Hand-over after the visit to the rack workstation customer.

They need a power distribution board with harness for a 2U machine. It sits behind two 1100 W hot-swap supplies, joins their 12 V outputs and feeds the machine. Volume is 20,000 a year. Target price is €45 delivered, harness included.

**Electrical**
- Either supply alone must carry the full 92 A, with at most 30 °C rise at the contacts.
- Also 5 V at 9 A and 3.3 V at 12 A, each within ±5% at the load.
- 12 V loads: ATX 24 main plug 11 A, EPS 8 processor plug 22 A, two 6-way riser plugs 15 A each, 8-way backplane plug 11 A, 4-way drive plug 5 A. One 5-way PMBus plug.
- The processor and backplane plugs must not enter each other's headers.

**Chassis interfaces** (mm from the bay's rear plane, the centreline and the floor; right as seen from the supplies)
- Supply cards: 83.4 wide, 1.57 ±0.13 thick, 2 x 32 pads at 2.54, centred 5.7 and 47.2 high. Socket mouths 2 in front of the plane.
- M3 screw from above: 5.5 behind, 25 right, bracket face 80 high.
- M3 screw from the right: 49.5 behind, 55 high, bracket face 45 out.
- Boss for an M4 or 6-32 screw: 132.5 behind, 38.5 right, top 6 high.
- The partition between the bays reaches 12 behind the plane, underside 39 high, and needs support at both sides.

**Room and mass**
- 155 long from the socket mouths, 100 wide, 84 high, loose harness apart.
- 0.9 kg at most with harness.

**Use**
- Seating a supply takes 60 N. The socket may move 0.5 mm at most.
- Fitters pull on the harness: allow 100 N straight back.
- Chassis air reaches 40 °C. The supplies' fans draw about 2 l/s through the unit towards the bays. Leave at least 2,000 mm² open on the harness side. No fan of our own.
- Semiconductors stay under 110 °C.

---

**Ninety-two amps from either slot**

The hard case is one supply dead and the other carrying everything: 1100 W / 12 V = 92 A through one socket. A bought card-edge socket rated at 5 A a contact needs 19 contacts out and 19 back, 38 of its 64. The rest are free for sense and control. Its slot is 83.8 x 1.9, so the thickest card, 1.70, still has 0.2 to spare.

The first layout I consider is one upright board across both bays. At the brief's limits it has 100 x 84 = 8,400 mm². Two socket fronts of 86 x 9.4 take 1,600 and the air takes 2,000, leaving about 4,800 mm² for converters, fuses and 60 wire joints. A flat board 117 long and 87 wide gives 10,200 mm² and lies along the air stream. So I lay the main board flat behind the lower bay, with its socket hanging underneath, and put the upper socket on a second board 41.5 higher.

The second board could be as long as the first, but price decides against it. At 37 long it saves 80 x 87 = 7,000 mm² of heavy-copper board per unit, 139 m² a year. It also leaves the space above the main board free for a tall heat sink.

The upper supply's current now has to come down 39.9 mm. In 16 AWG wire (1.31 mm²) at my limit of 5 A/mm², that takes 15 wires each way and 60 joints. Two copper bars do it instead, each 16 x 1.5: 92 / 24 = 3.8 A/mm². Each end has a foot with a tapped M3 collar, and a tang soldered through the board. The screw places the bar and the solder carries the current. The tang is only 9 wide, so it runs at 92 / 13.5 = 6.8 A/mm². That is over my 5, if only for a few millimetres between a wide foot and a copper plane. It stays open: a tang 13 wide would run at 4.7. Signals cross on a bought 2 x 8 pin header.

**Two boards in one bent sheet**

The housing is an inverted U, 118 long, 90 wide and 80 high, on four feet bent inward. Separate brackets or standoffs would each add parts and screws, so every board support is a tab bent from the side walls. Four tabs hang down to the top of the main board. On each side, four more are lanced out higher up: a screw tab and a rest for the upper board, a guide over it, and a ledge whose top is 39 above the floor for the partition.

The card pushes 4.7 below the upper board's underside, or 5.5 below its middle. That tips the board with 60 x 5.5 = 330 N·mm. Rests and screws are 11 apart, so each pair takes about 30 N. When the supply is pulled out the tipping reverses, and the guides, 0.4 above the board, catch it.

The material is 1 mm galvanised steel. At 1.5 mm, housing and rear panel gain about 0.12 kg, which takes my 0.8 kg estimate past 0.9. Aluminium would be lighter than the limit requires and has too little strength in hand for the harness pull below. The housing has 18 bends, or 360,000 a year, so it belongs in a progressive die. The die also draws and taps the threads. Housing, panel and bars have 16 tapped collars between them, which saves 320,000 press-in nuts a year. The die asks for one thickness, an inside radius of 1.2 and reliefs beside the tabs.

**Sixty wires and a hundred newtons**

12 V wires and power returns are 16 AWG. The processor branch has four for 22 A, so 5.5 / 1.31 = 4.2 A/mm²; 18 AWG would run at 6.7. The main and backplane branches also reach 5.5 A a wire, and the others 5. Each plug's 12 V is a branch with its own fuse. A sense wire from pin 13 of the main plug lets the 3.3 V stage correct for the drop in its wires. The backplane plug has one row of square towers and one of chamfered ones, so neither it nor the processor plug enters the other's header.

All 60 wires are soldered into the main board and leave as one trunk 18 across. A closed hole in the rear panel would mean threading seven plugs through it. I make it a notch 26 wide, open at the top. The wires are laid in, a bought U-shaped grommet slides down over them, and the roof shuts it in. The grommet only guards the edges. The pull goes through a cable tie to a T-shaped tongue bent out under the trunk.

From the tongue, 100 N reaches the middle of a panel spanning 83.2 between flanges. Spread over the tongue's 18 mm, that is 25 x (83.2 - 9) = 1,860 N·mm. The strip between notch and vents is 13.5 high. Flat, its section modulus is 2.25 mm³ and the stress 820 MPa, so it would yield. A rib 3 deep raises the modulus to about 9.4 mm³ and brings the stress to about 200 MPa.

**Heat**

I estimate 25 W of loss in the unit. In 2 l/s of air that is 25 / (1.2 x 1.0 x 2) = 10 °C of rise. The panel has 35 vents: 26 of 7.6 x 7.6 and nine of 11.8 x 7.6, together 2,300 mm².

The 5 V and 3.3 V stages use four TO-220 transistors, each losing at most 1.6 W. They are screwed to one extruded aluminium sink with seven fins, through a silicone pad and insulating bushes. The sink's web stands across the air, so I cut it off at 37 high and let the fins run on to 55, where air passes between them. The fins have about 12,800 mm² of surface. At an assumed 10 W/m²K, 6.4 W gives 50 °C of rise. With about 5 °C across the pad, the tabs reach some 95 °C in 40 °C air. A thermistor is glued to the web's end.

**Live metal near the floor**

The lower socket's contacts run 2.8 above the chassis floor. A 0.4 polycarbonate sheet on the housing's feet covers the floor from just behind the socket to the rear. A thinner one lies between heat sink and board. Films, pad and label are all cut with steel-rule dies.

**Putting it together**

Socket, header and bars go on the upper board. It slides in from the supply side between rests and guides, and is screwed down through two 7 mm holes in the roof. The main board, with sink and harness already on it, rises from below. Notches in its edges pass the feet. The bars' lower tangs reach 6 below its top face and the header pins enter their socket by 4.5, so the tangs find their slots first and lead the pins in. Six screws go in from below, four into tabs and two into bars, and the lower tangs are soldered. Then come the floor sheet, the panel with its wires and grommet, and four countersunk screws. The label goes on the roof, and two polyester patches close the upper side windows and the roof holes. The trunk tie comes last.

**Check against the brief**

- Room: met. 139.5 long, 90.2 wide over the patches, 80.1 high over the label.
- Mass, 0.9 kg: estimated at 0.8, to be weighed.
- Cards, chassis screws, boss and partition: met as drawn. The slots are centred 5.7 and 47.2 high, both threads and the 4.5 hole over the boss lie at the brief's sizes, and both ledges are 39 high.
- 92 A from either supply, 30 °C rise: to be tested, at the socket contacts and at the tangs.
- 5 V and 3.3 V within ±5%: to be tested. The stages' chokes and capacitors are not drawn, so ripple, and ringing against the transistors' 30 V, need measuring on first samples.
- Plug currents: in the harness, at most 4.2 A/mm² in the 12 V wires and 5.5 A on 9 A terminals. The derating for full plugs and a trunk of 60 wires is still to be worked out. The boards' copper and fuses are not drawn and remain to be tested.
- Plug keying: met.
- 60 N and 0.5 mm: to be tested. The main board is the worse one, since its edge overhangs the first screws by 29.5 with no rest. Its dip must be worked out, and the first screws and their tabs moved nearer the socket if it passes 0.5, since a fixed rest underneath would block the board on its way up. On pull-out, the guides' 0.4 of play could become nearly 0.5 at the upper socket's mouth, before the board flexes, so the guides must sit closer.
- 100 N on the harness: not met yet. The rib, at about 200 MPa, is to be tested. The pull acts above the rib and also twists the panel. At the trunk's middle it is 11.2 above the tongue's root and bends it at 1,120 / 3 = 370 MPa, which would yield. The root needs ribs, and the steel a grade with a guaranteed yield strength, which DX51D lacks.
- Open area, 2,000 mm²: met, 2,300.
- Semiconductors under 110 °C: about 95 at the tabs by estimate, to be tested. The step from tab to chip takes about 4 of the 15 left, and air already warmed by the chokes up to 10, so the sink needs more fin surface before release.
- €45: not costed, so quotes for all parts are still needed. The short upper board, the bent tabs and the drawn threads serve it.

One more weak spot: the floor sheet sticks to only 1.3 mm of each foot. Longer rear feet or another hold must be drawn.

design.py (build123d, millimetres) builds the pieces and their assembly, and ends with product, the parts list, where each made piece names the folder of its shop programs. Its other words: bodies: what moves as one, the first standing still; joins: how the copies of a body hold; cables: drawn only; order: each copy with the way it comes from, and how far; part_of: the larger machine; in_place: wound, tied or threaded where it sits; yearly: how many are made in a year; spec: the ratings, loads, sizes and flows of such a product; tools: tool points with their payload.

FILE: design.py
"""Power distribution unit for two hot-swap supplies: steel cage, two boards, two busbars and a harness."""
from functools import cache
from math import atan2, copysign, cos, pi, radians, sin, sqrt

from build123d import *


# Cage. x runs from the sockets to the harness; the right side is -y.
SHEET, BEND = 1, 1.2
OUTER = BEND + SHEET
LENGTH, WIDTH, HEIGHT, SKIRT = 118, 90, 80, 6.5
SIDE, INSIDE, FLAT = WIDTH / 2, WIDTH / 2 - SHEET, WIDTH / 2 - OUTER
M3, CLEAR, COLLAR_D, COLLAR_H, CSK_D, CSK_HOLE = 3, 3.2, 4, 1.1, 5, 3.6
FOOT_X, FOOT_W, FOOT_TIP = (13.5, 79.5), 10, 41.2
TAB_W, TAB_END, GAP, RELIEF = 8, 3.5, 1.5, 0.5
TAB_X, SCREW_Y = (29.5, 110.5), 38
GUIDE_X, LEDGE_Z, LEDGE_TIP = 7.5, 38, 38.5  # guides hold the upper board down; ledges take the partition between the host's two bays
GUIDE_TIP = 40.7  # short enough to pass the socket's soldered tails
REST_X, REST_W, REST_TIP = 18.5, 5, 41.2  # rests carry the upper board close behind its socket
ACCESS_D = 7  # holes under the patches that pass a screw with its washer
BAY_TOP, BAY_SIDE = (5.5, -25), (49.5, 55)  # M3 collars
PANEL_SCREW_X, TOP_SCREW, COVER_SCREW_L = 113, (103.5, 39), 4
SIDE_SCREWS = [(-1, 28), (-1, 68), (1, 28)]  # side and height
COVER_SCREWS = [Location((*TOP_SCREW, HEIGHT))] + [Location((PANEL_SCREW_X, s * SIDE, z), (-90 * s, 0, 0)) for s, z in SIDE_SCREWS]
PATCH_W, PATCH_LOW, PATCH_TOP, FILM = 38, 29.5, 12, 0.1
LABEL_L, LABEL_W, LABEL_AT = 46, 62, (62, 0)

# Rear panel
PANEL_SIDE, PANEL_LOW, PANEL_TOP, REAR = INSIDE - 0.2, 13.5, HEIGHT - SHEET, LENGTH + SHEET
FLANGE_Z, FLANGE_TIP, LUG_Y, LUG_EDGE, LUG_TIP = (21, 73), 108.5, 34, FLAT - 0.2, 99
HEEL_Z, HEEL_Y, HEEL_TIP, HEEL_HOLE, HEEL_D = 6, -33, 137.5, (132.5, -38.5), 4.5  # for an M4 or 6-32 chassis screw
# The harness is laid into a notch that the roof closes, and tied down to a T-shaped tongue; a rib takes its pull to the flanges
EXIT_Z, EXIT_W, TRUNK_R, TRUNK_TIE = 66, 26, 9, (4.8, 1.3)
TONGUE_Z, TONGUE_HEAD, TONGUE_TIP, TONGUE_EAR = EXIT_Z - TRUNK_R, 126.5, 129.5, 1.5
EXIT_FLOOR, GUARD_WALL, GUARD_LIP, GUARD_PLAY = TONGUE_Z - OUTER - RELIEF, 2, 1.5, 0.1
RIB_Z, RIB_L, RIB_W, RIB_H = 46, 71, 2.5, 3
VENT, VENT_PITCH, VENT_COUNT, VENT_WIDER = 7.6, 9, (8, 7), 4.2  # above the lowest row, the outer vents run on to the flanges
VENT_GRID = [(p.position.X, RIB_Z + p.position.Y) for p in GridLocations(VENT_PITCH, VENT_PITCH, *VENT_COUNT)]
VENTS = [(y + copysign(VENT_WIDER / 2, y), z, VENT + VENT_WIDER) if abs(y) > 3 * VENT_PITCH and z > FLANGE_Z[0] else (y, z, VENT) for y, z in VENT_GRID
         if z < RIB_Z or z > RIB_Z and abs(y) > EXIT_W / 2 + VENT and (y, z) != max(VENT_GRID)]  # none at rib, notch and lug; 42% of the face is open
PANEL_FLAT = PANEL_SIDE - OUTER
PANEL_OUTLINE = [(PANEL_FLAT, PANEL_LOW), (PANEL_FLAT, FLANGE_Z[1] + GAP), (LUG_EDGE, FLANGE_Z[1] + GAP), (LUG_EDGE, PANEL_TOP - OUTER),
                 (LUG_Y, PANEL_TOP - OUTER), (LUG_Y, PANEL_TOP - OUTER - RELIEF), (LUG_Y - GAP, PANEL_TOP - OUTER - RELIEF),
                 (LUG_Y - GAP, PANEL_TOP - RELIEF), (-PANEL_FLAT, PANEL_TOP - RELIEF), (-PANEL_FLAT, FLANGE_Z[0] - GAP), (-INSIDE, FLANGE_Z[0] - GAP),
                 (-INSIDE, HEEL_Z + OUTER), (HEEL_Y, HEEL_Z + OUTER), (HEEL_Y, PANEL_LOW)]

# Boards, each with its origin on its underside
BOARD, BOARD_W, MAIN_L, UPPER_L = 1.6, 87, 117, 37
MAIN_Z, BAY_PITCH = 10.4, 41.5
UPPER_Z, MAIN_TOP = MAIN_Z + BAY_PITCH, MAIN_Z + BOARD
GUIDE_Z = UPPER_Z + BOARD + 0.4
WASHER, WASHER_D, SCREW_HOLE, PIN_HOLE, PITCH = 0.5, 6, 3.6, 1.1, 2.54
BOARD_SCREW_L, SINK_SCREW_L = 6, 8
MAIN_SCREWS = [(x, s * SCREW_Y) for x in TAB_X for s in (1, -1)]
UPPER_SCREWS = MAIN_SCREWS[:2]
SCREW_TIP = SCREW_Y - TAB_W / 2
LANCES = [(GUIDE_X, LEDGE_Z, LEDGE_TIP, TAB_W), (GUIDE_X, GUIDE_Z, GUIDE_TIP, TAB_W), (REST_X, UPPER_Z - SHEET, REST_TIP, REST_W), (TAB_X[0], UPPER_Z - SHEET, SCREW_TIP, TAB_W)]

# Card-edge socket, 2 x 32 at 2.54 for a card of 83.4 x 1.57
WAYS, SOCKET_X, SOCKET_W, SOCKET_H, SLOT_W, SLOT_H, SLOT_DEEP = 32, (-2, 8), 86, 9.4, 83.8, 1.9, 8
TAIL_X, PEG_D, PEG_HOLE, PEGS = (14.5, 17.5), 2.8, 3, [(5, 31), (5, -31)]
SLOT_Z, ROW_Z = -SOCKET_H / 2, 2.7
WAY_Y = [((WAYS - 1) / 2 - i) * PITCH for i in range(WAYS)]
TAILS = [(x, y) for x in TAIL_X for y in WAY_Y]
HEADER_AT, HEADER_WAYS, PIN, RECEPTACLE_H, PIN_IN = (25, -21.5), 8, 0.64, 8.5, 4.5
HEADER_PINS = [(HEADER_AT[0] + (row - 0.5) * PITCH, HEADER_AT[1] + ((HEADER_WAYS - 1) / 2 - i) * PITCH) for i in range(HEADER_WAYS) for row in (0, 1)]

# Busbars, about their screws
BAR, BAR_W, BAR_H, BAR_BACK, BAR_TOE = 1.5, 16, UPPER_Z - MAIN_TOP, -7, 6.75
BAR_COLLAR_D, BAR_COLLAR_H = 4.5, 1.3  # drawn and tapped M3
TANG_W, TANG_H, TANG_SLOT = 9, 3, (11, 3.1)  # a tang at each end is soldered into its board, after the screw is tight
TANG_Y = BAR_TOE - BAR - BEND + TANG_SLOT[1] / 2  # the slot begins where the tang's bend does, so the board lies flat
PILOT_H, PILOT_LEAD = PIN_IN + 1.5, 1  # the lower tangs find their slots before the header's pins meet their socket
BARS = {"+12V": (27.5, 25), "GND": (27.5, 0)}

# Heat sink and the transistors behind it
FIN_Y, FIN, FIN_TIP, SINK_X, SINK_H, LINER = (32, 22, 13, 4.5, -4, -11, -18), 2, 46, (63, 68), 55, 0.25
SINK_Z, WEB_H, SPARE_H, SPARE_Y = MAIN_TOP + LINER, 37, 33, (17, -8)  # two tapped holes stay empty
WEB_Y = (FIN_Y[-1] - 2.5, FIN_Y[0] + 2.5)  # the web backs the outer transistors fully
SINK_SCREWS, SINK_THREAD = [(65, FIN_Y[1]), (65, FIN_Y[5])], 7.5
STAGE_Y, FET_OFF, FET_H, PAD = (22.5, -7.5), 6.5, 17, 0.5
FET_Y = [y + s * FET_OFF for y in STAGE_Y for s in (-1, 1)]
FET_X, FET_TAB, FET_LEAD, BUSH = SINK_X[1] + PAD, 1.3, 2.7, 1
FET_PINS = [(FET_X + FET_LEAD, y + i * PITCH) for y in FET_Y for i in (-1, 0, 1)]
SINK_HOLES = [(y, FET_H) for y in FET_Y] + [(y, SPARE_H) for y in SPARE_Y]
NTC_D, NTC_T, NTC_H, NTC_HOLE = 4, 3, 12, 0.8  # a thermistor glued to the web's end
NTC_AT = (sum(SINK_X) / 2, WEB_Y[0] - NTC_T / 2)
NTC_PINS = [(NTC_AT[0] + s * PITCH / 2, NTC_AT[1]) for s in (-1, 1)]

# Films: size, middle, holes and thickness
LINER_CUT = ((25, 56), (57.5, 7), SINK_SCREWS, LINER)
FLOOR_CUT = ((108, 85), (62.3, 0), [], 0.4)  # lies on the feet, between the live underside and the host's floor
PAD_CUT = ((55, 18), (7, FET_H - 4), [(y, FET_H) for y in FET_Y], PAD)
LABEL_CUT = ((LABEL_L, LABEL_W), (0, 0), [], FILM)

# Harness. The main plug is ATX 24, the processor's EPS 8, the signal plug the five-way PMBus plug of SSI boards.
CAVITY, DRIVE_CAVITY, LAY = 4.2, 3, 1.3
AWG16, AWG18, AWG22 = (2.3, 1.7), (2, 1.4), (1.5, 1)  # over the insulation, and the hole in the board
PLUGS = {  # each plug's 12 V is a branch with a fuse of its own
    "Main plug-1": "+3V3 +3V3 GND +5V GND +5V GND PWR_OK +5VSB +12VA1 +12VA1 +3V3 +3V3 -12V GND PS_ON GND GND GND - +5V +5V +5V GND".split(),
    "Processor plug-1": ["GND"] * 4 + ["+12VA2"] * 4,
    "Riser plug-1": ["GND"] * 3 + ["+12VB1"] * 3,
    "Riser plug-2": ["GND"] * 3 + ["+12VB2"] * 3,
    "Backplane plug-1": ["GND"] * 4 + "+12VB3 +12VB3 +5V +5V".split(),
    "Drive plug-1": "GND GND +12VA3 +5V".split(),
    "Signal plug-1": "SCL SDA ALERT GND -".split(),
}
SENSE_WIRE = ("Main plug-1", 12, "SENSE3V3")  # a second wire in the crimp of pin 13
SMALL_PLUGS = {"Drive plug-1": (DRIVE_CAVITY, 2), "Signal plug-1": (PITCH, 1)}  # pitch and rows
USUAL_KEYS, BACKPLANE_KEYS = ("SDDS", "DSSD"), ("SSSS", "DDDD")  # square and chamfered towers along each row; neither enters the other's header
COLOURS = {"+3V3": "#e8702a", "+5V": "#c8202a", **{f"+12V{rail}{i}": "#e8cc2a" for rail in "AB" for i in (1, 2, 3)}, "GND": "#151515", "+5VSB": "#6a3a9a",
           "-12V": "#2a6ab0", "PS_ON": "#1a8a5a", "PWR_OK": "#909090", "SENSE3V3": "#7a4a2a", "SCL": "#1a8a5a", "SDA": "#eeeeee", "ALERT": "#eeeeee"}
LAND_X, LAND_PITCH, LAND_ROWS = 103.5, 3.5, 4  # wire holes in the main board
LAND_Y = {"+5V": (31.5, 28), "GND": (24.5, 21, 0, -3.5, -7, -10.5), "+12VA1": (15.7,), "+12VA2": (11.7,), "+12VA3": (7.7,), "+3V3": (3.5,),
          "+12VB1": (-14.3,), "+12VB2": (-18.3,), "+12VB3": (-22.3,), "signal": (-28, -31.5)}


def gauge(plug, net):
    """16 AWG for 12 V and the returns, 18 AWG for 5 V, 3.3 V and standby, 22 AWG for signals and -12 V."""
    if plug != "Signal plug-1" and net.startswith(("+12V", "GND")):
        return AWG16
    return AWG18 if net.startswith("+") else AWG22


def landings():
    """Each wire as (plug, cavity, net, hole in the main board)."""
    free = {net: iter([(LAND_X + i * LAND_PITCH, y) for y in ys for i in range(LAND_ROWS)]) for net, ys in LAND_Y.items()}
    wires = [(plug, i, net, next(free[net if net in free and plug != "Signal plug-1" else "signal"])) for plug, nets in PLUGS.items() for i, net in enumerate(nets) if net != "-"]
    return wires + [(*SENSE_WIRE, next(free["+12VA3"]))]


WIRES = landings()

LONG = ((141, -1, 58), (158, 2, 46), (186, 17, 40), (214, 43, 32), (226, 73, 24), (236, 102, 18), (242, 127, 14), (227, 149, 12), (202, 171, 12), (177, 189, 14),
        (154, 189, 16), (135, 181, 18), (104, 166, 20), (77, 163, 22), (57, 168, 24), (39, 166, 26), (30, 162, 26), (20, 157, 26), (7, 150, 26))
MAIN = ((136, 4, 68), (142, 15, 77), (154, 30, 86), (177, 37, 86), (197, 32, 80))
PROCESSOR = ((135, 11, 64), (130, 37, 60), (113, 59, 66), (107, 81, 64), (101, 90, 72), (92, 93, 78))
BACKPLANE = ((136, -10, 63), (145, -40, 58), (149, -60, 58), (159, -72, 57), (181, -73, 56), (213, -62, 56), (235, -53, 54), (238, -37, 46), (238, -18, 32), (246, 2, 19))
ROUTES = {
    "Main plug-1": MAIN,
    "Processor plug-1": PROCESSOR,
    "Riser plug-1": LONG + ((-9, 149, 26), (-26, 146, 26), (-39, 133, 25), (-41, 107, 22), (-35, 73, 20), (-24, 37, 18), (-17, 11, 16)),
    "Riser plug-2": LONG + ((-7, 157, 24), (-25, 161, 22), (-45, 151, 16)),
    "Backplane plug-1": BACKPLANE,
    "Drive plug-1": ((137, 7, 61), (144, 21, 53), (143, 35, 52), (134, 48, 52)),
    "Signal plug-1": ((139, -1, 63), (149, 2, 61), (158, 7, 64), (171, 14, 76), (175, 28, 76)),
}
STRAYS = {
    ("Backplane plug-1", "+5V"): ((136, -7, 60), (142, -26, 48), (148, -49, 42), (160, -74, 40), (182, -79, 42), (216, -69, 46), (238, -55, 47), (238, -37, 44), (238, -18, 29), (246, 2, 15)),
}
SEATS = {
    "Main plug-1": Plane((229, 4, 48), x_dir=(-10, 3, 0), z_dir=(-0.9, -3, -7)),
    "Processor plug-1": Plane((79, 76, 61), x_dir=(-3, 5, 0), z_dir=(-1, -0.6, -5)),
    "Riser plug-1": Plane((-18, -17, 12), x_dir=(-10, 0, -2), z_dir=(0.2, -6, -1)),
    "Riser plug-2": Plane((-52, 122, 7), x_dir=(0, 0, 1), z_dir=(1, -5, 0)),
    "Backplane plug-1": Plane((240, 24, 4.8), x_dir=(-3, -5, 0), z_dir=(-5, 3, 0)),
    "Drive plug-1": Plane((128, 62, 40), x_dir=(1, 0, 0), z_dir=(0, 0, -1)),
    "Signal plug-1": Plane((176, 42, 70), x_dir=(1, 0, 0), z_dir=(0, 1, -1)),
}
WRAPS = [(6, 11), (15, 16), (17, 18)]
MAIN_TIES, BRANCH_TIES = [(MAIN, 2), (MAIN, 3)], [(PROCESSOR, 3), (BACKPLANE, 7)]
BOUND = [route[i] for route, i in MAIN_TIES + BRANCH_TIES] + [p for a, b in WRAPS for p in LONG[a:b + 1]]
SLACK, TWIST, TIE_W = 1.35, 15, 2.5  # the wires spread where nothing binds them
PACKED = 0.77  # how the trunk tie squeezes them
WRAP_R = 5.9  # twelve wires and their cloth

DOWN, UP = (Align.CENTER, Align.CENTER, Align.MAX), (Align.CENTER, Align.CENTER, Align.MIN)


def tab(x, z, tip, width=TAB_W, hanging=True, screw=False):
    """A tab bent in from the left wall, its underside at z; it hangs from the wall above, or stands on the wall below."""
    root = z + OUTER if hanging else z - BEND
    with BuildPart() as part:
        with BuildSketch(Plane.YZ.offset(x)):
            with Locations((FLAT, root)):
                Circle(OUTER)
                Circle(BEND, mode=Mode.SUBTRACT)
                Rectangle(OUTER, OUTER, align=(Align.MIN, Align.MAX if hanging else Align.MIN), mode=Mode.INTERSECT)
            with Locations((tip, z)):
                Rectangle(FLAT - tip, SHEET, align=Align.MIN)
        extrude(amount=width / 2, both=True)
        fillet(part.edges().filter_by(Axis.Z).group_by(Axis.Y)[0], TAB_END if screw else 0.5)
        if screw:
            with Locations(Plane((x, SCREW_Y, z + SHEET if hanging else z), z_dir=(0, 0, 1 if hanging else -1))):
                collar()
    return part.part


def collar(d=COLLAR_D, height=COLLAR_H, sheet=SHEET):
    """A drawn and tapped M3 collar on the sheet's inner face."""
    Cylinder(d / 2, height, align=UP)
    Cylinder(M3 / 2, 2 * (height + sheet), mode=Mode.SUBTRACT)


def unrolled(tip):
    """The flat length of a tab, with its bend."""
    return pi / 2 * (BEND + 0.43 * SHEET) + FLAT - tip


def make_cover():
    with BuildPart() as cover:
        with BuildSketch(Plane.YZ) as section:
            Polygon((0, HEIGHT), (0, PANEL_TOP), (INSIDE, PANEL_TOP), (INSIDE, OUTER), (SIDE, OUTER), (SIDE, HEIGHT), align=None)
            fillet(section.vertices().sort_by_distance((SIDE, HEIGHT))[0], OUTER)
            fillet(section.vertices().sort_by_distance((INSIDE, PANEL_TOP))[0], BEND)
        extrude(amount=LENGTH)
        with BuildSketch(Plane.XZ.offset(-SIDE)):
            with Locations((0, 0)):
                Rectangle(LENGTH, SKIRT, align=Align.MIN)
            with Locations([(x, 0) for x in FOOT_X]):
                Rectangle(FOOT_W, 2 * SKIRT, mode=Mode.SUBTRACT)
            for x, z, tip, width in LANCES:  # windows that the lanced tabs leave
                with Locations((x, z - BEND - RELIEF)):
                    RectangleRounded(width + 2 * GAP, RELIEF + unrolled(tip) + GAP, 0.5, align=(Align.CENTER, Align.MIN))
                    Rectangle(width, RELIEF, align=(Align.CENTER, Align.MIN), mode=Mode.SUBTRACT)
            with Locations([(x, MAIN_TOP + OUTER + RELIEF) for x in TAB_X]):
                RectangleRounded(TAB_W + 2 * GAP, MAIN_TOP, 0.5, align=(Align.CENTER, Align.MAX))
                Rectangle(TAB_W, RELIEF, align=(Align.CENTER, Align.MAX), mode=Mode.SUBTRACT)
        extrude(amount=SHEET, mode=Mode.SUBTRACT)
        add([tab(x, 0, FOOT_TIP, FOOT_W) for x in FOOT_X])
        add([tab(x, MAIN_TOP, SCREW_TIP, screw=True) for x in TAB_X])
        add([tab(x, z, tip, width, hanging=False, screw=tip == SCREW_TIP) for x, z, tip, width in LANCES])
        with Locations((TAB_X[0], SCREW_Y, HEIGHT)):
            Hole(ACCESS_D / 2, SHEET)
        mirror(about=Plane.XZ)
        with Locations(Plane((*BAY_TOP, PANEL_TOP), z_dir=(0, 0, -1)), Plane((BAY_SIDE[0], -INSIDE, BAY_SIDE[1]), z_dir=(0, 1, 0))):
            collar()
        circles = cover.edges().filter_by(GeomType.CIRCLE)
        fillet([circles.sort_by_distance(mouth)[0] for mouth in [(*BAY_TOP, HEIGHT + 1), (BAY_SIDE[0], -SIDE - 1, BAY_SIDE[1])]], SHEET / 2)
        with Locations(COVER_SCREWS):
            CounterSinkHole(CSK_HOLE / 2, CSK_D / 2, SHEET, 90)
    return cover.part


def angle(plane, width, leg):
    """A bend and its leg: the bend starts at the plane's origin along x and turns toward y."""
    with BuildPart() as part:
        with BuildSketch(plane):
            with Locations((0, OUTER)):
                Circle(OUTER)
                Circle(BEND, mode=Mode.SUBTRACT)
                Rectangle(OUTER, OUTER, align=(Align.MIN, Align.MAX), mode=Mode.INTERSECT)
            with Locations((BEND, OUTER)):
                Rectangle(SHEET, leg - OUTER, align=Align.MIN)
        extrude(amount=width / 2, both=True)
        fillet(part.edges().filter_by(Axis((0, 0, 0), plane.x_dir)).group_by(Axis((0, 0, 0), plane.y_dir))[-1], 1)
    return part.part


def make_rear_panel():
    with BuildPart() as panel:
        with BuildSketch(Plane.YZ.offset(LENGTH)):
            Polygon(*PANEL_OUTLINE, align=None)
            for y, z, width in VENTS:
                with Locations((y, z)):
                    RectangleRounded(width, VENT, 0.5, mode=Mode.SUBTRACT)
            with Locations((0, EXIT_FLOOR)):
                RectangleRounded(EXIT_W, HEIGHT, 0.5, align=(Align.CENTER, Align.MIN), mode=Mode.SUBTRACT)
                Rectangle(2 * TRUNK_R, RELIEF, align=(Align.CENTER, Align.MIN))
        extrude(amount=SHEET)
        for x, mode in [(LENGTH, Mode.ADD), (REAR, Mode.SUBTRACT)]:
            for depth, flare in [(0, RIB_H), (RIB_H, 0)]:
                with BuildSketch(Plane.YZ.offset(x - depth)), Locations((0, RIB_Z)):
                    SlotOverall(RIB_L + 2 * flare, RIB_W + 2 * flare)
            loft(mode=mode)
        add(angle(Plane((LENGTH, 0, TONGUE_Z - OUTER), x_dir=(0, 0, 1), z_dir=(0, 1, 0)), 2 * TRUNK_R, TONGUE_TIP - LENGTH))
        with BuildSketch(Plane.XY.offset(TONGUE_Z)), Locations((TONGUE_HEAD, 0)):
            RectangleRounded(TONGUE_TIP - TONGUE_HEAD, 2 * (TRUNK_R + TONGUE_EAR), 0.5, align=(Align.MIN, Align.CENTER))
        extrude(amount=-SHEET)
        for s in (-1, 1):
            add(angle(Plane((REAR, s * PANEL_FLAT, sum(FLANGE_Z) / 2), x_dir=(0, s, 0), z_dir=(0, 0, s)), FLANGE_Z[1] - FLANGE_Z[0], REAR - FLANGE_TIP))
        add(angle(Plane((REAR, (LUG_Y + LUG_EDGE) / 2, PANEL_TOP - OUTER), x_dir=(0, 0, 1), z_dir=(0, -1, 0)), LUG_EDGE - LUG_Y, REAR - LUG_TIP))
        add(angle(Plane((LENGTH, (HEEL_Y - INSIDE) / 2, HEEL_Z + OUTER), x_dir=(0, 0, -1), z_dir=(0, -1, 0)), HEEL_Y + INSIDE, HEEL_TIP - LENGTH))
        with Locations(Plane((*TOP_SCREW, PANEL_TOP - SHEET), z_dir=(0, 0, -1)), *[Plane((PANEL_SCREW_X, s * (PANEL_SIDE - SHEET), z), z_dir=(0, -s, 0)) for s, z in SIDE_SCREWS]):
            collar()
        with Locations((*HEEL_HOLE, HEEL_Z + SHEET)):
            Hole(HEEL_D / 2, SHEET)
    return panel.part

def make_busbar():
    with BuildPart() as bar:
        with BuildSketch(Plane.YZ) as section:
            front, tang = BAR_BACK + BAR, BAR_TOE - BAR
            Polygon((BAR_BACK, 0), (tang, 0), (tang, -PILOT_H), (BAR_TOE, -PILOT_H), (BAR_TOE, BAR), (front, BAR), (front, BAR_H - BAR), (BAR_TOE, BAR_H - BAR),
                    (BAR_TOE, BAR_H + TANG_H), (tang, BAR_H + TANG_H), (tang, BAR_H), (BAR_BACK, BAR_H), align=None)
            for corners, r in [([(BAR_BACK, 0), (BAR_BACK, BAR_H), (BAR_TOE, BAR), (BAR_TOE, BAR_H - BAR)], BEND + BAR),
                               ([(front, BAR), (front, BAR_H - BAR), (tang, 0), (tang, BAR_H)], BEND)]:
                fillet([section.vertices().sort_by_distance(p)[0] for p in corners], r)
        extrude(amount=BAR_W / 2, both=True)
        with Locations([(s * (BAR_W + TANG_W) / 2, tang - BEND, z) for s in (-1, 1) for z in (0, BAR_H)]):
            Box(BAR_W, BAR_W, BAR_W, align=(Align.CENTER, Align.MIN, Align.CENTER), mode=Mode.SUBTRACT)
        chamfer(bar.edges().filter_by(Axis.Y).group_by(Axis.Z)[0], PILOT_LEAD)
        with Locations(Plane((0, 0, BAR)), Plane((0, 0, BAR_H - BAR), z_dir=(0, 0, -1))):
            collar(BAR_COLLAR_D, BAR_COLLAR_H, BAR)
    return bar.part


def drill_board(groups):
    for d, places in groups:
        with Locations(places):
            Circle(d / 2, mode=Mode.SUBTRACT)


def tang_slots():
    with Locations([(x, y + TANG_Y) for x, y in BARS.values()]):
        SlotOverall(*TANG_SLOT, mode=Mode.SUBTRACT)


def main_outline():
    with BuildSketch() as outline:
        RectangleRounded(MAIN_L, BOARD_W, 1, align=(Align.MIN, Align.CENTER))
        with Locations([(x, s * (FOOT_TIP - 0.3 + FOOT_W / 2)) for x in FOOT_X for s in (1, -1)]):
            RectangleRounded(FOOT_W + 1, FOOT_W, 1, mode=Mode.SUBTRACT)  # notches that pass the feet
    return outline.sketch


def upper_outline():
    with BuildSketch() as outline:
        RectangleRounded(UPPER_L, BOARD_W, 1, align=(Align.MIN, Align.CENTER))
    return outline.sketch


def make_main_board():
    with BuildPart() as board:
        with BuildSketch():
            add(main_outline())
            drill_board([(SCREW_HOLE, MAIN_SCREWS + SINK_SCREWS + list(BARS.values())), (PEG_HOLE, PEGS), (PIN_HOLE, TAILS + HEADER_PINS + FET_PINS), (NTC_HOLE, NTC_PINS)])
            drill_board([(gauge(plug, net)[1], [hole]) for plug, _, net, hole in WIRES])
            tang_slots()
        extrude(amount=BOARD)
    return board.part


def make_upper_board():
    with BuildPart() as board:
        with BuildSketch():
            add(upper_outline())
            drill_board([(SCREW_HOLE, UPPER_SCREWS + list(BARS.values())), (PEG_HOLE, PEGS), (PIN_HOLE, TAILS + HEADER_PINS)])
            tang_slots()
        extrude(amount=BOARD)
    return board.part


def sink_section():
    with BuildSketch() as section:
        with Locations((SINK_X[0], WEB_Y[0])):
            Rectangle(SINK_X[1] - SINK_X[0], WEB_Y[1] - WEB_Y[0], align=Align.MIN)
        with Locations([(FIN_TIP, y) for y in FIN_Y]):
            Rectangle(SINK_X[0] - FIN_TIP, FIN, align=(Align.MIN, Align.CENTER))
        fillet(section.vertices(), 0.5)
    return section.sketch


def make_heat_sink():
    with BuildPart() as sink:
        extrude(sink_section(), SINK_H)
        with Locations((SINK_X[0] - 1, 0, WEB_H)):  # the web is cut away at the top, so that air passes between the fins
            Box(WIDTH, WIDTH, SINK_H, align=(Align.MIN, Align.CENTER, Align.MIN), mode=Mode.SUBTRACT)
        with Locations(Plane.YZ.offset(SINK_X[1])), Locations(SINK_HOLES):
            Hole(M3 / 2, SINK_X[1] - SINK_X[0] + 1)
        with Locations([Plane((x, y, 0), z_dir=(0, 0, -1)) for x, y in SINK_SCREWS]):
            Hole(M3 / 2, SINK_THREAD)
    return sink.part


def die_cut(size, middle, holes, thickness):
    """A rectangle of film with clearance holes."""
    with BuildPart() as film:
        with BuildSketch():
            with Locations(middle):
                RectangleRounded(*size, 1)
            drill_board([(CLEAR, holes)] if holes else [])
        extrude(amount=thickness)
    return film.part


def make_liner():
    return die_cut(*LINER_CUT)


def make_floor_liner():
    return die_cut(*FLOOR_CUT)


def make_thermal_pad():
    return die_cut(*PAD_CUT)


def make_label():
    return die_cut(*LABEL_CUT)


def make_patch():
    """Tape over the windows and the driver hole, about the cover's upper left edge."""
    with BuildPart() as patch:
        with BuildSketch(Plane.YZ) as section:
            low = PATCH_LOW - HEIGHT
            Polygon((0, low), (FILM, low), (FILM, FILM), (-PATCH_TOP, FILM), (-PATCH_TOP, 0), (0, 0), align=None)
            fillet(section.vertices().sort_by_distance((FILM, FILM))[0], OUTER + FILM)
            fillet(section.vertices().sort_by_distance((0, 0))[0], OUTER)
        extrude(amount=PATCH_W / 2, both=True)
    return patch.part


# Bought parts
def make_socket():
    """It hangs under its board."""
    with BuildPart() as socket:
        with BuildSketch(Plane.YZ.offset(SOCKET_X[0])):
            Rectangle(SOCKET_W, SOCKET_H - 1.5, align=(Align.CENTER, Align.MAX))
            Rectangle(SOCKET_W - 3, SOCKET_H, align=(Align.CENTER, Align.MAX))
        extrude(amount=SOCKET_X[1] - SOCKET_X[0])
        with BuildSketch(Plane.YZ.offset(SOCKET_X[0])), Locations((0, SLOT_Z)):
            Rectangle(SLOT_W, SLOT_H)
        extrude(amount=SLOT_DEEP, mode=Mode.SUBTRACT)
        chamfer(socket.faces().sort_by(Axis.X)[0].inner_wires()[0].edges(), 0.7)
        with Locations([(SOCKET_X[0], y, SLOT_Z + s * ROW_Z) for y in WAY_Y for s in (1, -1)]):
            Box(1.5, 1.6, 0.9, mode=Mode.SUBTRACT)
        with Locations([(SOCKET_X[0] + 1.5, y, SLOT_Z) for y in WAY_Y]):
            Box(SLOT_DEEP - 1.5, 1.6, 2 * ROW_Z, align=(Align.MIN, Align.CENTER, Align.CENTER), mode=Mode.SUBTRACT)
        with Locations(PEGS):
            Cylinder(PEG_D / 2, BOARD + 1.4, align=UP)
        add(make_contacts(), mode=Mode.SUBTRACT)
    return socket.part


def make_contacts():
    """Two rows of springs that close to 1.1 on the card, with their tails."""
    with BuildPart() as pair:
        for s, x in zip((1, -1), TAIL_X):
            z = SLOT_Z + s * ROW_Z
            with BuildSketch(Plane.XZ):
                with BuildLine():
                    Polyline((SOCKET_X[0] + 0.3, z), (-0.3, z), (1.5, SLOT_Z + s * 0.8), (5, z), (x, z), (x, BOARD + 1.6))
                    offset(amount=0.2, kind=Kind.INTERSECTION)
                make_face()
            extrude(amount=0.4, both=True)
    return Part([Pos(0, y) * solid for y in WAY_Y for solid in pair.solids()])


def make_header_pin():
    with BuildPart() as pin:
        with Locations((0, 0, BOARD + 1.6)):
            Box(PIN, PIN, BAR_H + BOARD + 1.6 - RECEPTACLE_H + PIN_IN, align=DOWN)
    return pin.part


def make_header():
    with BuildPart() as header:
        with Locations(HEADER_AT):
            Box(2 * PITCH, HEADER_WAYS * PITCH, PITCH, align=DOWN)
        with Locations(HEADER_PINS):
            Box(PIN, PIN, PITCH, align=DOWN, mode=Mode.SUBTRACT)
    return header.part


def make_receptacle():
    with BuildPart() as receptacle:
        with Locations(HEADER_AT):
            Box(2 * PITCH, (HEADER_WAYS + 0.2) * PITCH, RECEPTACLE_H, align=UP)
        with Locations(HEADER_PINS):
            Box(PIN, 0.4, BOARD + 1.4, align=DOWN)
        with Locations([(x, y, RECEPTACLE_H) for x, y in HEADER_PINS]):
            Box(PIN, PIN, 6.5, align=DOWN, mode=Mode.SUBTRACT)
            Cone(PIN / 2, 1, 0.7, align=DOWN, mode=Mode.SUBTRACT)
    return receptacle.part


def make_transistor():
    """TO-220, about its hole: the back on z = 0, the leads along -y."""
    with BuildPart() as fet:
        with Locations((0, 2.8)):
            Box(10, 15.6, FET_TAB, align=(Align.CENTER, Align.MAX, Align.MIN))
        with Locations((0, -3.8)):
            Box(10, 9, 4.5, align=(Align.CENTER, Align.MAX, Align.MIN))
        with Locations([(i * PITCH, -12.8, FET_LEAD) for i in (-1, 0, 1)]):
            Box(0.8, FET_H + LINER + BOARD + 1.5 - 12.8, 0.5, align=(Align.CENTER, Align.MAX, Align.CENTER))
        Hole(1.85)
    return fet.part


def make_bush():
    with BuildPart() as bush:
        Cylinder(3, BUSH, align=UP)
        Cylinder(1.8, FET_TAB - 0.1, align=DOWN)
        Hole(1.55)
    return bush.part


def make_thermistor():
    """A coated disc on two leads, standing on its board."""
    with BuildPart() as ntc:
        with Locations(Location((0, 0, NTC_H), (90, 0, 0))):
            Cylinder(NTC_D / 2, NTC_T)
        fillet(ntc.edges().filter_by(GeomType.CIRCLE), 0.5)
        with Locations([(s * PITCH / 2, 0, NTC_H) for s in (-1, 1)]):
            Cylinder(0.3, NTC_H + BOARD + 1.5, align=DOWN)
    return ntc.part


def make_bushing():
    """A U that is pushed down over the trunk, its grooves on the notch's sides; about the middle of the notch's floor."""
    half, high, groove = EXIT_W / 2 - GUARD_PLAY, PANEL_TOP - GUARD_PLAY - EXIT_FLOOR, SHEET + 2 * GUARD_PLAY
    with BuildPart() as bushing:
        with BuildSketch(Plane.YZ):
            Rectangle(2 * (half + GUARD_WALL), high, align=(Align.CENTER, Align.MIN))
            RectangleRounded(2 * (half - GUARD_WALL), 2 * (high - GUARD_WALL), TRUNK_R, mode=Mode.SUBTRACT)
        extrude(amount=groove / 2 + GUARD_LIP, both=True)
        with Locations([(0, s * (half + GUARD_WALL), 0) for s in (-1, 1)]):
            Box(groove, 2 * GUARD_WALL, high, align=UP, mode=Mode.SUBTRACT)
    return bushing.part


def cross_recess(z):
    with Locations(Location((0, 0, z)), Location((0, 0, z), 90)):
        Box(3, 0.7, 1.2, align=DOWN, mode=Mode.SUBTRACT)


def make_pan_screw(length):
    """With its captive washer, whose underside is z = 0."""
    with BuildPart() as screw:
        Cylinder(2.8, WASHER + 2.4, align=UP)
        fillet(screw.edges().sort_by(Axis.Z)[-1], 1.3)
        Cylinder(WASHER_D / 2, WASHER, align=UP)
        Cylinder(M3 / 2, length - WASHER, align=DOWN)
        cross_recess(WASHER + 2.4)
    return screw.part


def make_flat_screw():
    with BuildPart() as screw:
        Cone(M3 / 2, CSK_D / 2, (CSK_D - M3) / 2, align=DOWN)
        Cylinder(M3 / 2, COVER_SCREW_L, align=DOWN)
        cross_recess(0)
    return screw.part


def cavities(ways, pitch=CAVITY, rows=2):
    return [((i - (ways / rows - 1) / 2) * pitch, (row - (rows - 1) / 2) * pitch) for row in range(rows) for i in range(ways // rows)]


def make_plug(ways, keys=USUAL_KEYS):
    """Its rear face on z = 0, keyed towers toward +z, the latch on +y."""
    with BuildPart() as plug:
        Box(ways / 2 * CAVITY + 1.2, 9.6, 10, align=UP)
        with BuildSketch(Plane.XY.offset(10)):
            for i, (x, y) in enumerate(cavities(ways)):
                key = 0.9 if keys[y > 0][i % (ways // 2) % 4] == "D" else 0.2
                with Locations((x, y)):
                    Polygon((-1.8, 1.8), (-1.8, key - 1.8), (key - 1.8, -1.8), (1.8 - key, -1.8), (1.8, key - 1.8), (1.8, 1.8), align=None)
        extrude(amount=9.6)
        with Locations(cavities(ways)):
            Box(3.4, 3.4, 5, align=UP, mode=Mode.SUBTRACT)
        with Locations([(x, y, 11) for x, y in cavities(ways)]):
            Box(2.2, 2.2, 9, align=UP, mode=Mode.SUBTRACT)
        with BuildSketch(Plane.YZ):
            Polygon((4.8, 7), (6.6, 7), (7.2, 2), (8.4, 2), (7.8, 8), (7.8, 18), (7, 18), (5.6, 16), (5.6, 15.4), (6.6, 15.4), (6.6, 8.5), (4.8, 8.5), align=None)
        extrude(amount=2, both=True)
    return plug.part


def make_drive_plug():
    return scale(make_plug(4), DRIVE_CAVITY / CAVITY, about=(0, 0, 0))


def make_signal_plug():
    with BuildPart() as plug:
        Box(5 * PITCH, PITCH, 15.2, align=UP)
        with Locations(cavities(5, PITCH, 1)):
            Box(1.8, 1.8, 13.5, align=UP, mode=Mode.SUBTRACT)
            Box(1, 1, 15.2, align=UP, mode=Mode.SUBTRACT)
        with BuildSketch(Plane.YZ.offset(-2)), Locations((PITCH / 2, 0)):
            Polygon((0, 13), (1.6, 2), (2.4, 2), (1.7, 7), (2.4, 7), (0.7, 15), (0, 15), align=None)
        extrude(amount=4)
    return plug.part


def girth(count):
    """The radius of a bundle of wires."""
    return LAY * sqrt(count) + 0.5


def make_tie(radius):
    with BuildPart() as tie:
        Cylinder(radius + 1, TIE_W)
        with Locations((radius + 1.7, 0)):
            Box(3.4, 4.4, TIE_W + 2)
        Hole(radius)
    return tie.part


def make_trunk_tie():
    """Round the wires and the tongue under them, about the trunk's middle."""
    width, thickness = TRUNK_TIE
    with BuildPart() as tie:
        with BuildSketch(Plane.YZ):
            for more, mode in [(thickness, Mode.ADD), (0, Mode.SUBTRACT)]:
                Circle(TRUNK_R + more, mode=mode)
                Rectangle(2 * (TRUNK_R + more), TRUNK_R + SHEET + more, align=(Align.CENTER, Align.MAX), mode=mode)
        extrude(amount=width / 2, both=True)
        with Locations((0, 0, -TRUNK_R - SHEET)):
            Box(width + 2, 4.4 * thickness, 3.4 * thickness, align=DOWN)
    return tie.part


@cache
def stations(route):
    """A plane across the bundle at each point of its route; the wires twist slowly from one to the next."""
    points, across, planes = [Vector(TONGUE_HEAD, 0, EXIT_Z), *map(Vector, route)], Vector(0, 1, 0), []
    legs = [(b - a).normalized() for a, b in zip(points, points[1:])]
    for here, before, after in zip(points[1:], legs, legs[1:] + legs[-1:]):
        way = (before + after).normalized()
        across = (across - way * across.dot(way)).rotate(Axis((0, 0, 0), way), TWIST)
        planes.append(Plane(here, x_dir=across, z_dir=way))
    return planes


@cache
def lay(count):
    """The places of the wires across a round bundle, in order round it."""
    spiral = [(LAY * sqrt(i + 0.5), radians(137.5) * i) for i in range(count)]
    return sorted([Vector(r * cos(a), r * sin(a)) for r, a in spiral], key=lambda p: atan2(-p.Y, -p.X))


def harness():
    """Each wire from its hole in the main board, through the bushing and along its branch, into its cavity."""
    routes = {wire: STRAYS.get((wire[0], wire[2]), ROUTES[wire[0]]) for wire in sorted(WIRES, key=lambda wire: list(COLOURS).index(wire[2]))}
    cables = []
    for wire, spot in zip(WIRES, lay(len(WIRES))):
        plug, cavity, net, hole = wire
        route, seat = routes[wire], SEATS[plug]
        points = [((*hole, z), (0, 0, 1)) for z in (MAIN_Z, MAIN_TOP + 5)] + [((LAND_X - 0.5 * spot.Y, 0.5 * hole[1], RIB_Z - 4), (0, -0.02 * hole[1], 1))]
        points += [((x, PACKED * spot.X, EXIT_Z + PACKED * spot.Y), (1, 0, 0)) for x in (LENGTH - 3, TONGUE_HEAD)]
        for i, plane in enumerate(stations(route)):
            mates = [other for other in routes if routes[other][:i + 1] == route[:i + 1]]
            points.append((plane.from_local_coords(lay(len(mates))[mates.index(wire)] * (1 if route[i] in BOUND else SLACK)), plane.z_dir))
        points += [(seat.from_local_coords((*cavities(len(PLUGS[plug]), *SMALL_PLUGS.get(plug, ()))[cavity], depth)), seat.z_dir) for depth in (-4, 3.5)]
        colour = COLOURS["-12V" if (plug, cavity) == ("Riser plug-1", 4) else net]  # one riser wire is blue
        cables.append({"d": gauge(plug, net)[0], "finish": f"{colour} plastic", "through": [["frame", list(p), list(way)] for p, way in points]})
    for first, last in WRAPS:
        cables.append({"d": 2 * WRAP_R, "finish": "black fabric", "through": [["frame", list(p.origin), list(p.z_dir)] for p in stations(LONG)[first:last + 1]]})
    return cables


if __name__ == "__main__":
    socket, contacts, busbar, patch, fet, bush = make_socket(), make_contacts(), make_busbar(), make_patch(), make_transistor(), make_bush()
    short, long, flat, pin = make_pan_screw(BOARD_SCREW_L), make_pan_screw(SINK_SCREW_L), make_flat_screw(), make_header_pin()
    riser_plug, main_tie, branch_tie = make_plug(6), make_tie(girth(24)), make_tie(girth(8))
    decks = [Location((0, 0, MAIN_Z)), Location((0, 0, UPPER_Z))]
    heads = [Location((*p, MAIN_Z), (180, 0, 0)) for p in MAIN_SCREWS + list(BARS.values())] + [Location((*p, UPPER_Z + BOARD)) for p in UPPER_SCREWS + list(BARS.values())]
    fets = [Plane.YZ.offset(FET_X) * Location((y, SINK_Z + FET_H)) for y in FET_Y]
    sink_heads = [place * Location((0, 0, FET_TAB + BUSH)) for place in fets] + [Location((*p, MAIN_Z), (180, 0, 0)) for p in SINK_SCREWS]

    assembly = Compound(children=[
        Location() * make_cover(),  # Cover-1
        Location() * make_rear_panel(),  # Rear panel-1
        decks[0] * make_main_board(),  # Main board-1
        decks[1] * make_upper_board(),  # Upper board-1
        *[deck * socket for deck in decks],  # Socket
        *[deck * contacts for deck in decks],  # Socket contacts
        decks[1] * make_header(),  # Header-1
        *[Location((*p, UPPER_Z)) * pin for p in HEADER_PINS],  # Header pin
        Location((0, 0, MAIN_TOP)) * make_receptacle(),  # Header socket-1
        *[Location((*p, MAIN_TOP)) * busbar for p in BARS.values()],  # Busbar
        Location((0, 0, MAIN_TOP)) * make_liner(),  # Liner-1
        Location((0, 0, SINK_Z)) * make_heat_sink(),  # Heat sink-1
        Plane.YZ.offset(SINK_X[1]) * Location((0, SINK_Z)) * make_thermal_pad(),  # Thermal pad-1
        *[place * fet for place in fets],  # Transistor
        *[place * Location((0, 0, FET_TAB)) * bush for place in fets],  # Bush
        Location((*NTC_AT, MAIN_TOP)) * make_thermistor(),  # Thermistor-1
        *[place * long for place in sink_heads],  # Sink screw
        *[place * short for place in heads],  # Board screw
        *[place * flat for place in COVER_SCREWS],  # Cover screw
        Location((LENGTH + SHEET / 2, 0, EXIT_FLOOR)) * make_bushing(),  # Bushing-1
        Location((0, 0, SHEET)) * make_floor_liner(),  # Floor liner-1
        *[Location((PATCH_W / 2, s * SIDE, HEIGHT), (0, 0, 90 - 90 * s)) * patch for s in (-1, 1)],  # Patch
        Location((*LABEL_AT, HEIGHT)) * make_label(),  # Label-1
        SEATS["Main plug-1"] * make_plug(24),  # Main plug-1
        SEATS["Processor plug-1"] * make_plug(8),  # Processor plug-1
        *[SEATS[f"Riser plug-{i}"] * riser_plug for i in (1, 2)],  # Riser plug
        SEATS["Backplane plug-1"] * make_plug(8, BACKPLANE_KEYS),  # Backplane plug-1
        SEATS["Drive plug-1"] * make_drive_plug(),  # Drive plug-1
        SEATS["Signal plug-1"] * make_signal_plug(),  # Signal plug-1
        Location((TONGUE_HEAD - TRUNK_TIE[0] / 2, 0, EXIT_Z)) * make_trunk_tie(),  # Trunk tie-1
        *[stations(route)[i] * main_tie for route, i in MAIN_TIES],  # Main tie
        *[stations(route)[i] * branch_tie for route, i in BRANCH_TIES],  # Branch tie
        stations(LONG)[WRAPS[0][0]] * make_tie(WRAP_R),  # Wrap tie-1
    ])


def copies(name, *numbers):
    return [f"{name}-{n}" for n in numbers]


def sems(length):
    return {"bought": f"pan head SEMS screw M3x{length}, cross recess, with captive spring lock washer", "finish": "nickel", "material": "cold-heading steel C10C", "grams": 0.8,
            "threads": [{"male": True, "d": M3, "pitch": 0.5, "from": [0, 0, 0], "to": [0, 0, WASHER - length]}]}


STEEL = {"material": "galvanised steel DX51D", "finish": "zinc steel"}
NYLON = {"finish": "#f0ecdc plastic", "material": "PA6 V0"}
SOCKET = "card-edge socket 2 x 32, 2.54 pitch, right angle, 5 A a contact"
HEADER = "stacking pin header 2 x 8, 2.54 pitch, 39 long"
PINS = copies("Header pin", *range(1, 2 * HEADER_WAYS + 1))
product = {
    "name": "Power distribution unit with harness, 1100 W, for two hot-swap supplies",
    "yearly": 20000,
    "part_of": "rack workstation",
    "pieces": {
        "Cover": {"folder": "cover", **STEEL},
        "Rear panel": {"folder": "rear_panel", **STEEL},
        "Main board": {"folder": "main_board", "material": "FR4", "finish": "#1c6a34 plastic"},
        "Upper board": {"folder": "upper_board", "material": "FR4", "finish": "#1c6a34 plastic"},
        "Busbar": {"folder": "busbar", "material": "copper", "finish": "tin"},
        "Heat sink": {"folder": "heat_sink", "material": "aluminium 6063-T6", "finish": "aluminium"},
        "Liner": {"folder": "liner", "material": "PC V0", "finish": "black plastic"},
        "Floor liner": {"folder": "floor_liner", "material": "PC V0", "finish": "black plastic"},
        "Thermal pad": {"folder": "thermal_pad", "material": "silicone", "finish": "grey rubber"},  # ceramic-filled, on glass cloth
        "Patch": {"folder": "patch", "material": "PET", "finish": "#e2e08c plastic"},
        "Label": {"folder": "label", "material": "PET", "finish": "white plastic"},
        "Socket": {"bought": SOCKET, "finish": "black plastic", "material": "PBT-GF30 V0", "grams": 9},
        "Socket contacts": {"bought": SOCKET, "finish": "tin", "material": "phosphor bronze", "grams": 5},  # 64 separate springs, gold where they touch the card
        "Header": {"bought": HEADER, "finish": "black plastic", "material": "PBT-GF30 V0", "grams": 0.5},
        "Header pin": {"bought": HEADER, "finish": "gold", "material": "brass C260", "grams": 0.15},
        "Header socket": {"bought": "pin socket 2 x 8, 2.54 pitch, 8.5 high", "finish": "black plastic", "material": "PBT-GF30 V0", "grams": 1.5},
        "Transistor": {"bought": "MOSFET IRLB8721 TO-220, 30 V 62 A, 1.6 W lost at most", "finish": "black plastic", "grams": 2},
        "Bush": {"bought": "TO-220 insulating bush M3", "finish": "white plastic", "material": "PPS-GF40", "grams": 0.1},
        "Thermistor": {"bought": "NTC thermistor 100k, B 4250, insulated disc 4 mm, leads 2.54", "finish": "black plastic", "grams": 0.2},
        "Sink screw": sems(SINK_SCREW_L),
        "Board screw": sems(BOARD_SCREW_L),
        "Cover screw": {"bought": "undercut flat head screw M3x4, head 5 x 1, cross recess, thread lock", "finish": "nickel", "material": "cold-heading steel C10C", "grams": 0.3,
                        "threads": [{"male": True, "d": M3, "pitch": 0.5, "from": [0, 0, -1], "to": [0, 0, -COVER_SCREW_L]}]},
        "Bushing": {"bought": "slide-in U grommet for a notch 26 wide in 1 mm sheet", "finish": "black plastic", "material": "PA6 V0", "grams": 1.5},
        "Main plug": {"bought": "ATX plug 2 x 12, 4.2 pitch, with 9 A crimp terminals", "grams": 9, **NYLON},
        "Processor plug": {"bought": "EPS plug 2 x 4, 4.2 pitch, with 9 A crimp terminals", "grams": 3, **NYLON},
        "Riser plug": {"bought": "riser power plug 2 x 3, 4.2 pitch, with 9 A crimp terminals", "grams": 2.5, **NYLON},
        "Backplane plug": {"bought": "backplane power plug 2 x 4, 4.2 pitch, keyed against EPS, with 9 A crimp terminals", "grams": 3, **NYLON},
        "Drive plug": {"bought": "drive power plug 2 x 2, 3.0 pitch, with 9 A crimp terminals", "grams": 1, **NYLON},
        "Signal plug": {"bought": "PMBus plug 1 x 5, 2.54 pitch, latching, with crimp terminals", "grams": 0.7, **NYLON},
        "Trunk tie": {"bought": "cable tie 4.8 x 120", "grams": 0.8, **NYLON},
        "Main tie": {"bought": "cable tie 2.5 x 100", "grams": 0.3, **NYLON},
        "Branch tie": {"bought": "cable tie 2.5 x 70", "grams": 0.2, **NYLON},
        "Wrap tie": {"bought": "cable tie 2.5 x 80", "grams": 0.2, **NYLON},
    },
    "bodies": {"frame": []},
    "joins": [
        ["Socket contacts-1", "Main board-1", "solder"], ["Header socket-1", "Main board-1", "solder"],
        *[[copy, "Main board-1", "solder"] for copy in copies("Transistor", 1, 2, 3, 4) + ["Thermistor-1", "Busbar-1", "Busbar-2"]],
        *[[copy, "Upper board-1", "solder"] for copy in ["Socket contacts-2", *PINS, "Busbar-1", "Busbar-2"]],
        *[[copy, "Header-1", "press"] for copy in PINS],
        *[[copy, "Cover-1", "glue"] for copy in ["Patch-1", "Patch-2", "Label-1", "Floor liner-1"]],
        ["Thermistor-1", "Heat sink-1", "glue"], ["Trunk tie-1", "Rear panel-1", "tie"],
    ],
    "cables": harness(),
    "spec": {
        "volts": 12, "watts": 1100, "amps": {"Busbar-1": 92, "Busbar-2": 92},
        "air": {"in": [1, 0, 0], "watts": 25, "rise": 15},
        "swap": {"pull": [0, 0, 1], "grip": "Cover-1", "tools": True},  # with the machine off, the supplies out and the host's three screws undone
        "mates": [["Main plug-1", "ATX 24"], ["Processor plug-1", "EPS 8"]],
        "loads": [{"on": socket, "newtons": 60, "way": [1, 0, 0]} for socket in ("Socket-1", "Socket-2")]
        + [{"on": "Rear panel-1", "newtons": 100, "way": [1, 0, 0], "at": [TONGUE_HEAD, 0, TONGUE_Z]}],  # a pull on the harness
    },
    "order": [
        {"group": "upper", "steps": [
            {"put": ["Upper board-1"]},
            {"put": ["Socket-2", "Socket contacts-2"], "from": [0, 0, -1], "travel": 10},
            {"put": ["Header-1", *PINS], "from": [0, 0, -1], "travel": 10},
            {"put": ["Busbar-1", "Busbar-2"], "from": [0, 0, -1], "travel": 10},
            {"put": copies("Board screw", 9, 10), "from": [0, 0, 1], "travel": 10}]},
        {"group": "sink", "steps": [
            {"put": ["Heat sink-1"]},
            {"put": ["Thermal pad-1"], "from": [1, 0, 0], "travel": 10},
            *[{"put": copies(name, 1, 2, 3, 4), "from": [1, 0, 0], "travel": 10} for name in ("Transistor", "Bush", "Sink screw")]]},
        {"group": "main", "steps": [
            {"put": ["Main board-1"]},
            {"put": ["Socket-1", "Socket contacts-1"], "from": [0, 0, -1], "travel": 10},
            {"put": ["Header socket-1", "Liner-1"], "from": [0, 0, 1], "travel": 10},
            {"put": ["@sink"], "from": [0, 0, 1], "travel": 10},
            {"put": copies("Sink screw", 5, 6), "from": [0, 0, -1], "travel": 10},
            {"put": ["Thermistor-1"], "from": [0, 0, 1], "travel": 10},
            # the harness comes crimped, plugged and tied; its loose ends are soldered in
            {"put": list(PLUGS), "from": [0, 0, 1], "travel": 10},
            {"put": copies("Main tie", 1, 2) + copies("Branch tie", 1, 2) + ["Wrap tie-1"], "in_place": "tied"}]},
        {"put": ["Cover-1"]},
        {"put": ["@upper"], "from": [-1, 0, 0], "travel": 45},
        {"put": copies("Board screw", 7, 8), "from": [0, 0, 1], "travel": 35},
        {"put": ["@main"], "from": [0, 0, -1], "travel": 75},
        {"put": copies("Board screw", 1, 2, 3, 4, 5, 6), "from": [0, 0, -1], "travel": 10},  # then the lower tangs are soldered
        {"put": ["Floor liner-1"], "path": [[102, 0, 0], [0, 0, -15]]},
        {"group": "rear", "steps": [
            {"put": ["Rear panel-1"]},  # held behind the cage, and the wires laid into its notch from above
            {"put": ["Bushing-1"], "from": [0, 0, 1], "travel": 30}]},
        {"put": ["@rear"], "from": [1, 0, 0], "travel": 25},
        {"put": ["Cover screw-1", "Label-1"], "from": [0, 0, 1], "travel": 10},
        {"put": ["Cover screw-2", "Cover screw-3", "Patch-1"], "from": [0, -1, 0], "travel": 15},
        {"put": ["Cover screw-4", "Patch-2"], "from": [0, 1, 0], "travel": 15},
        {"put": ["Trunk tie-1"], "in_place": "tied"},
    ],
}
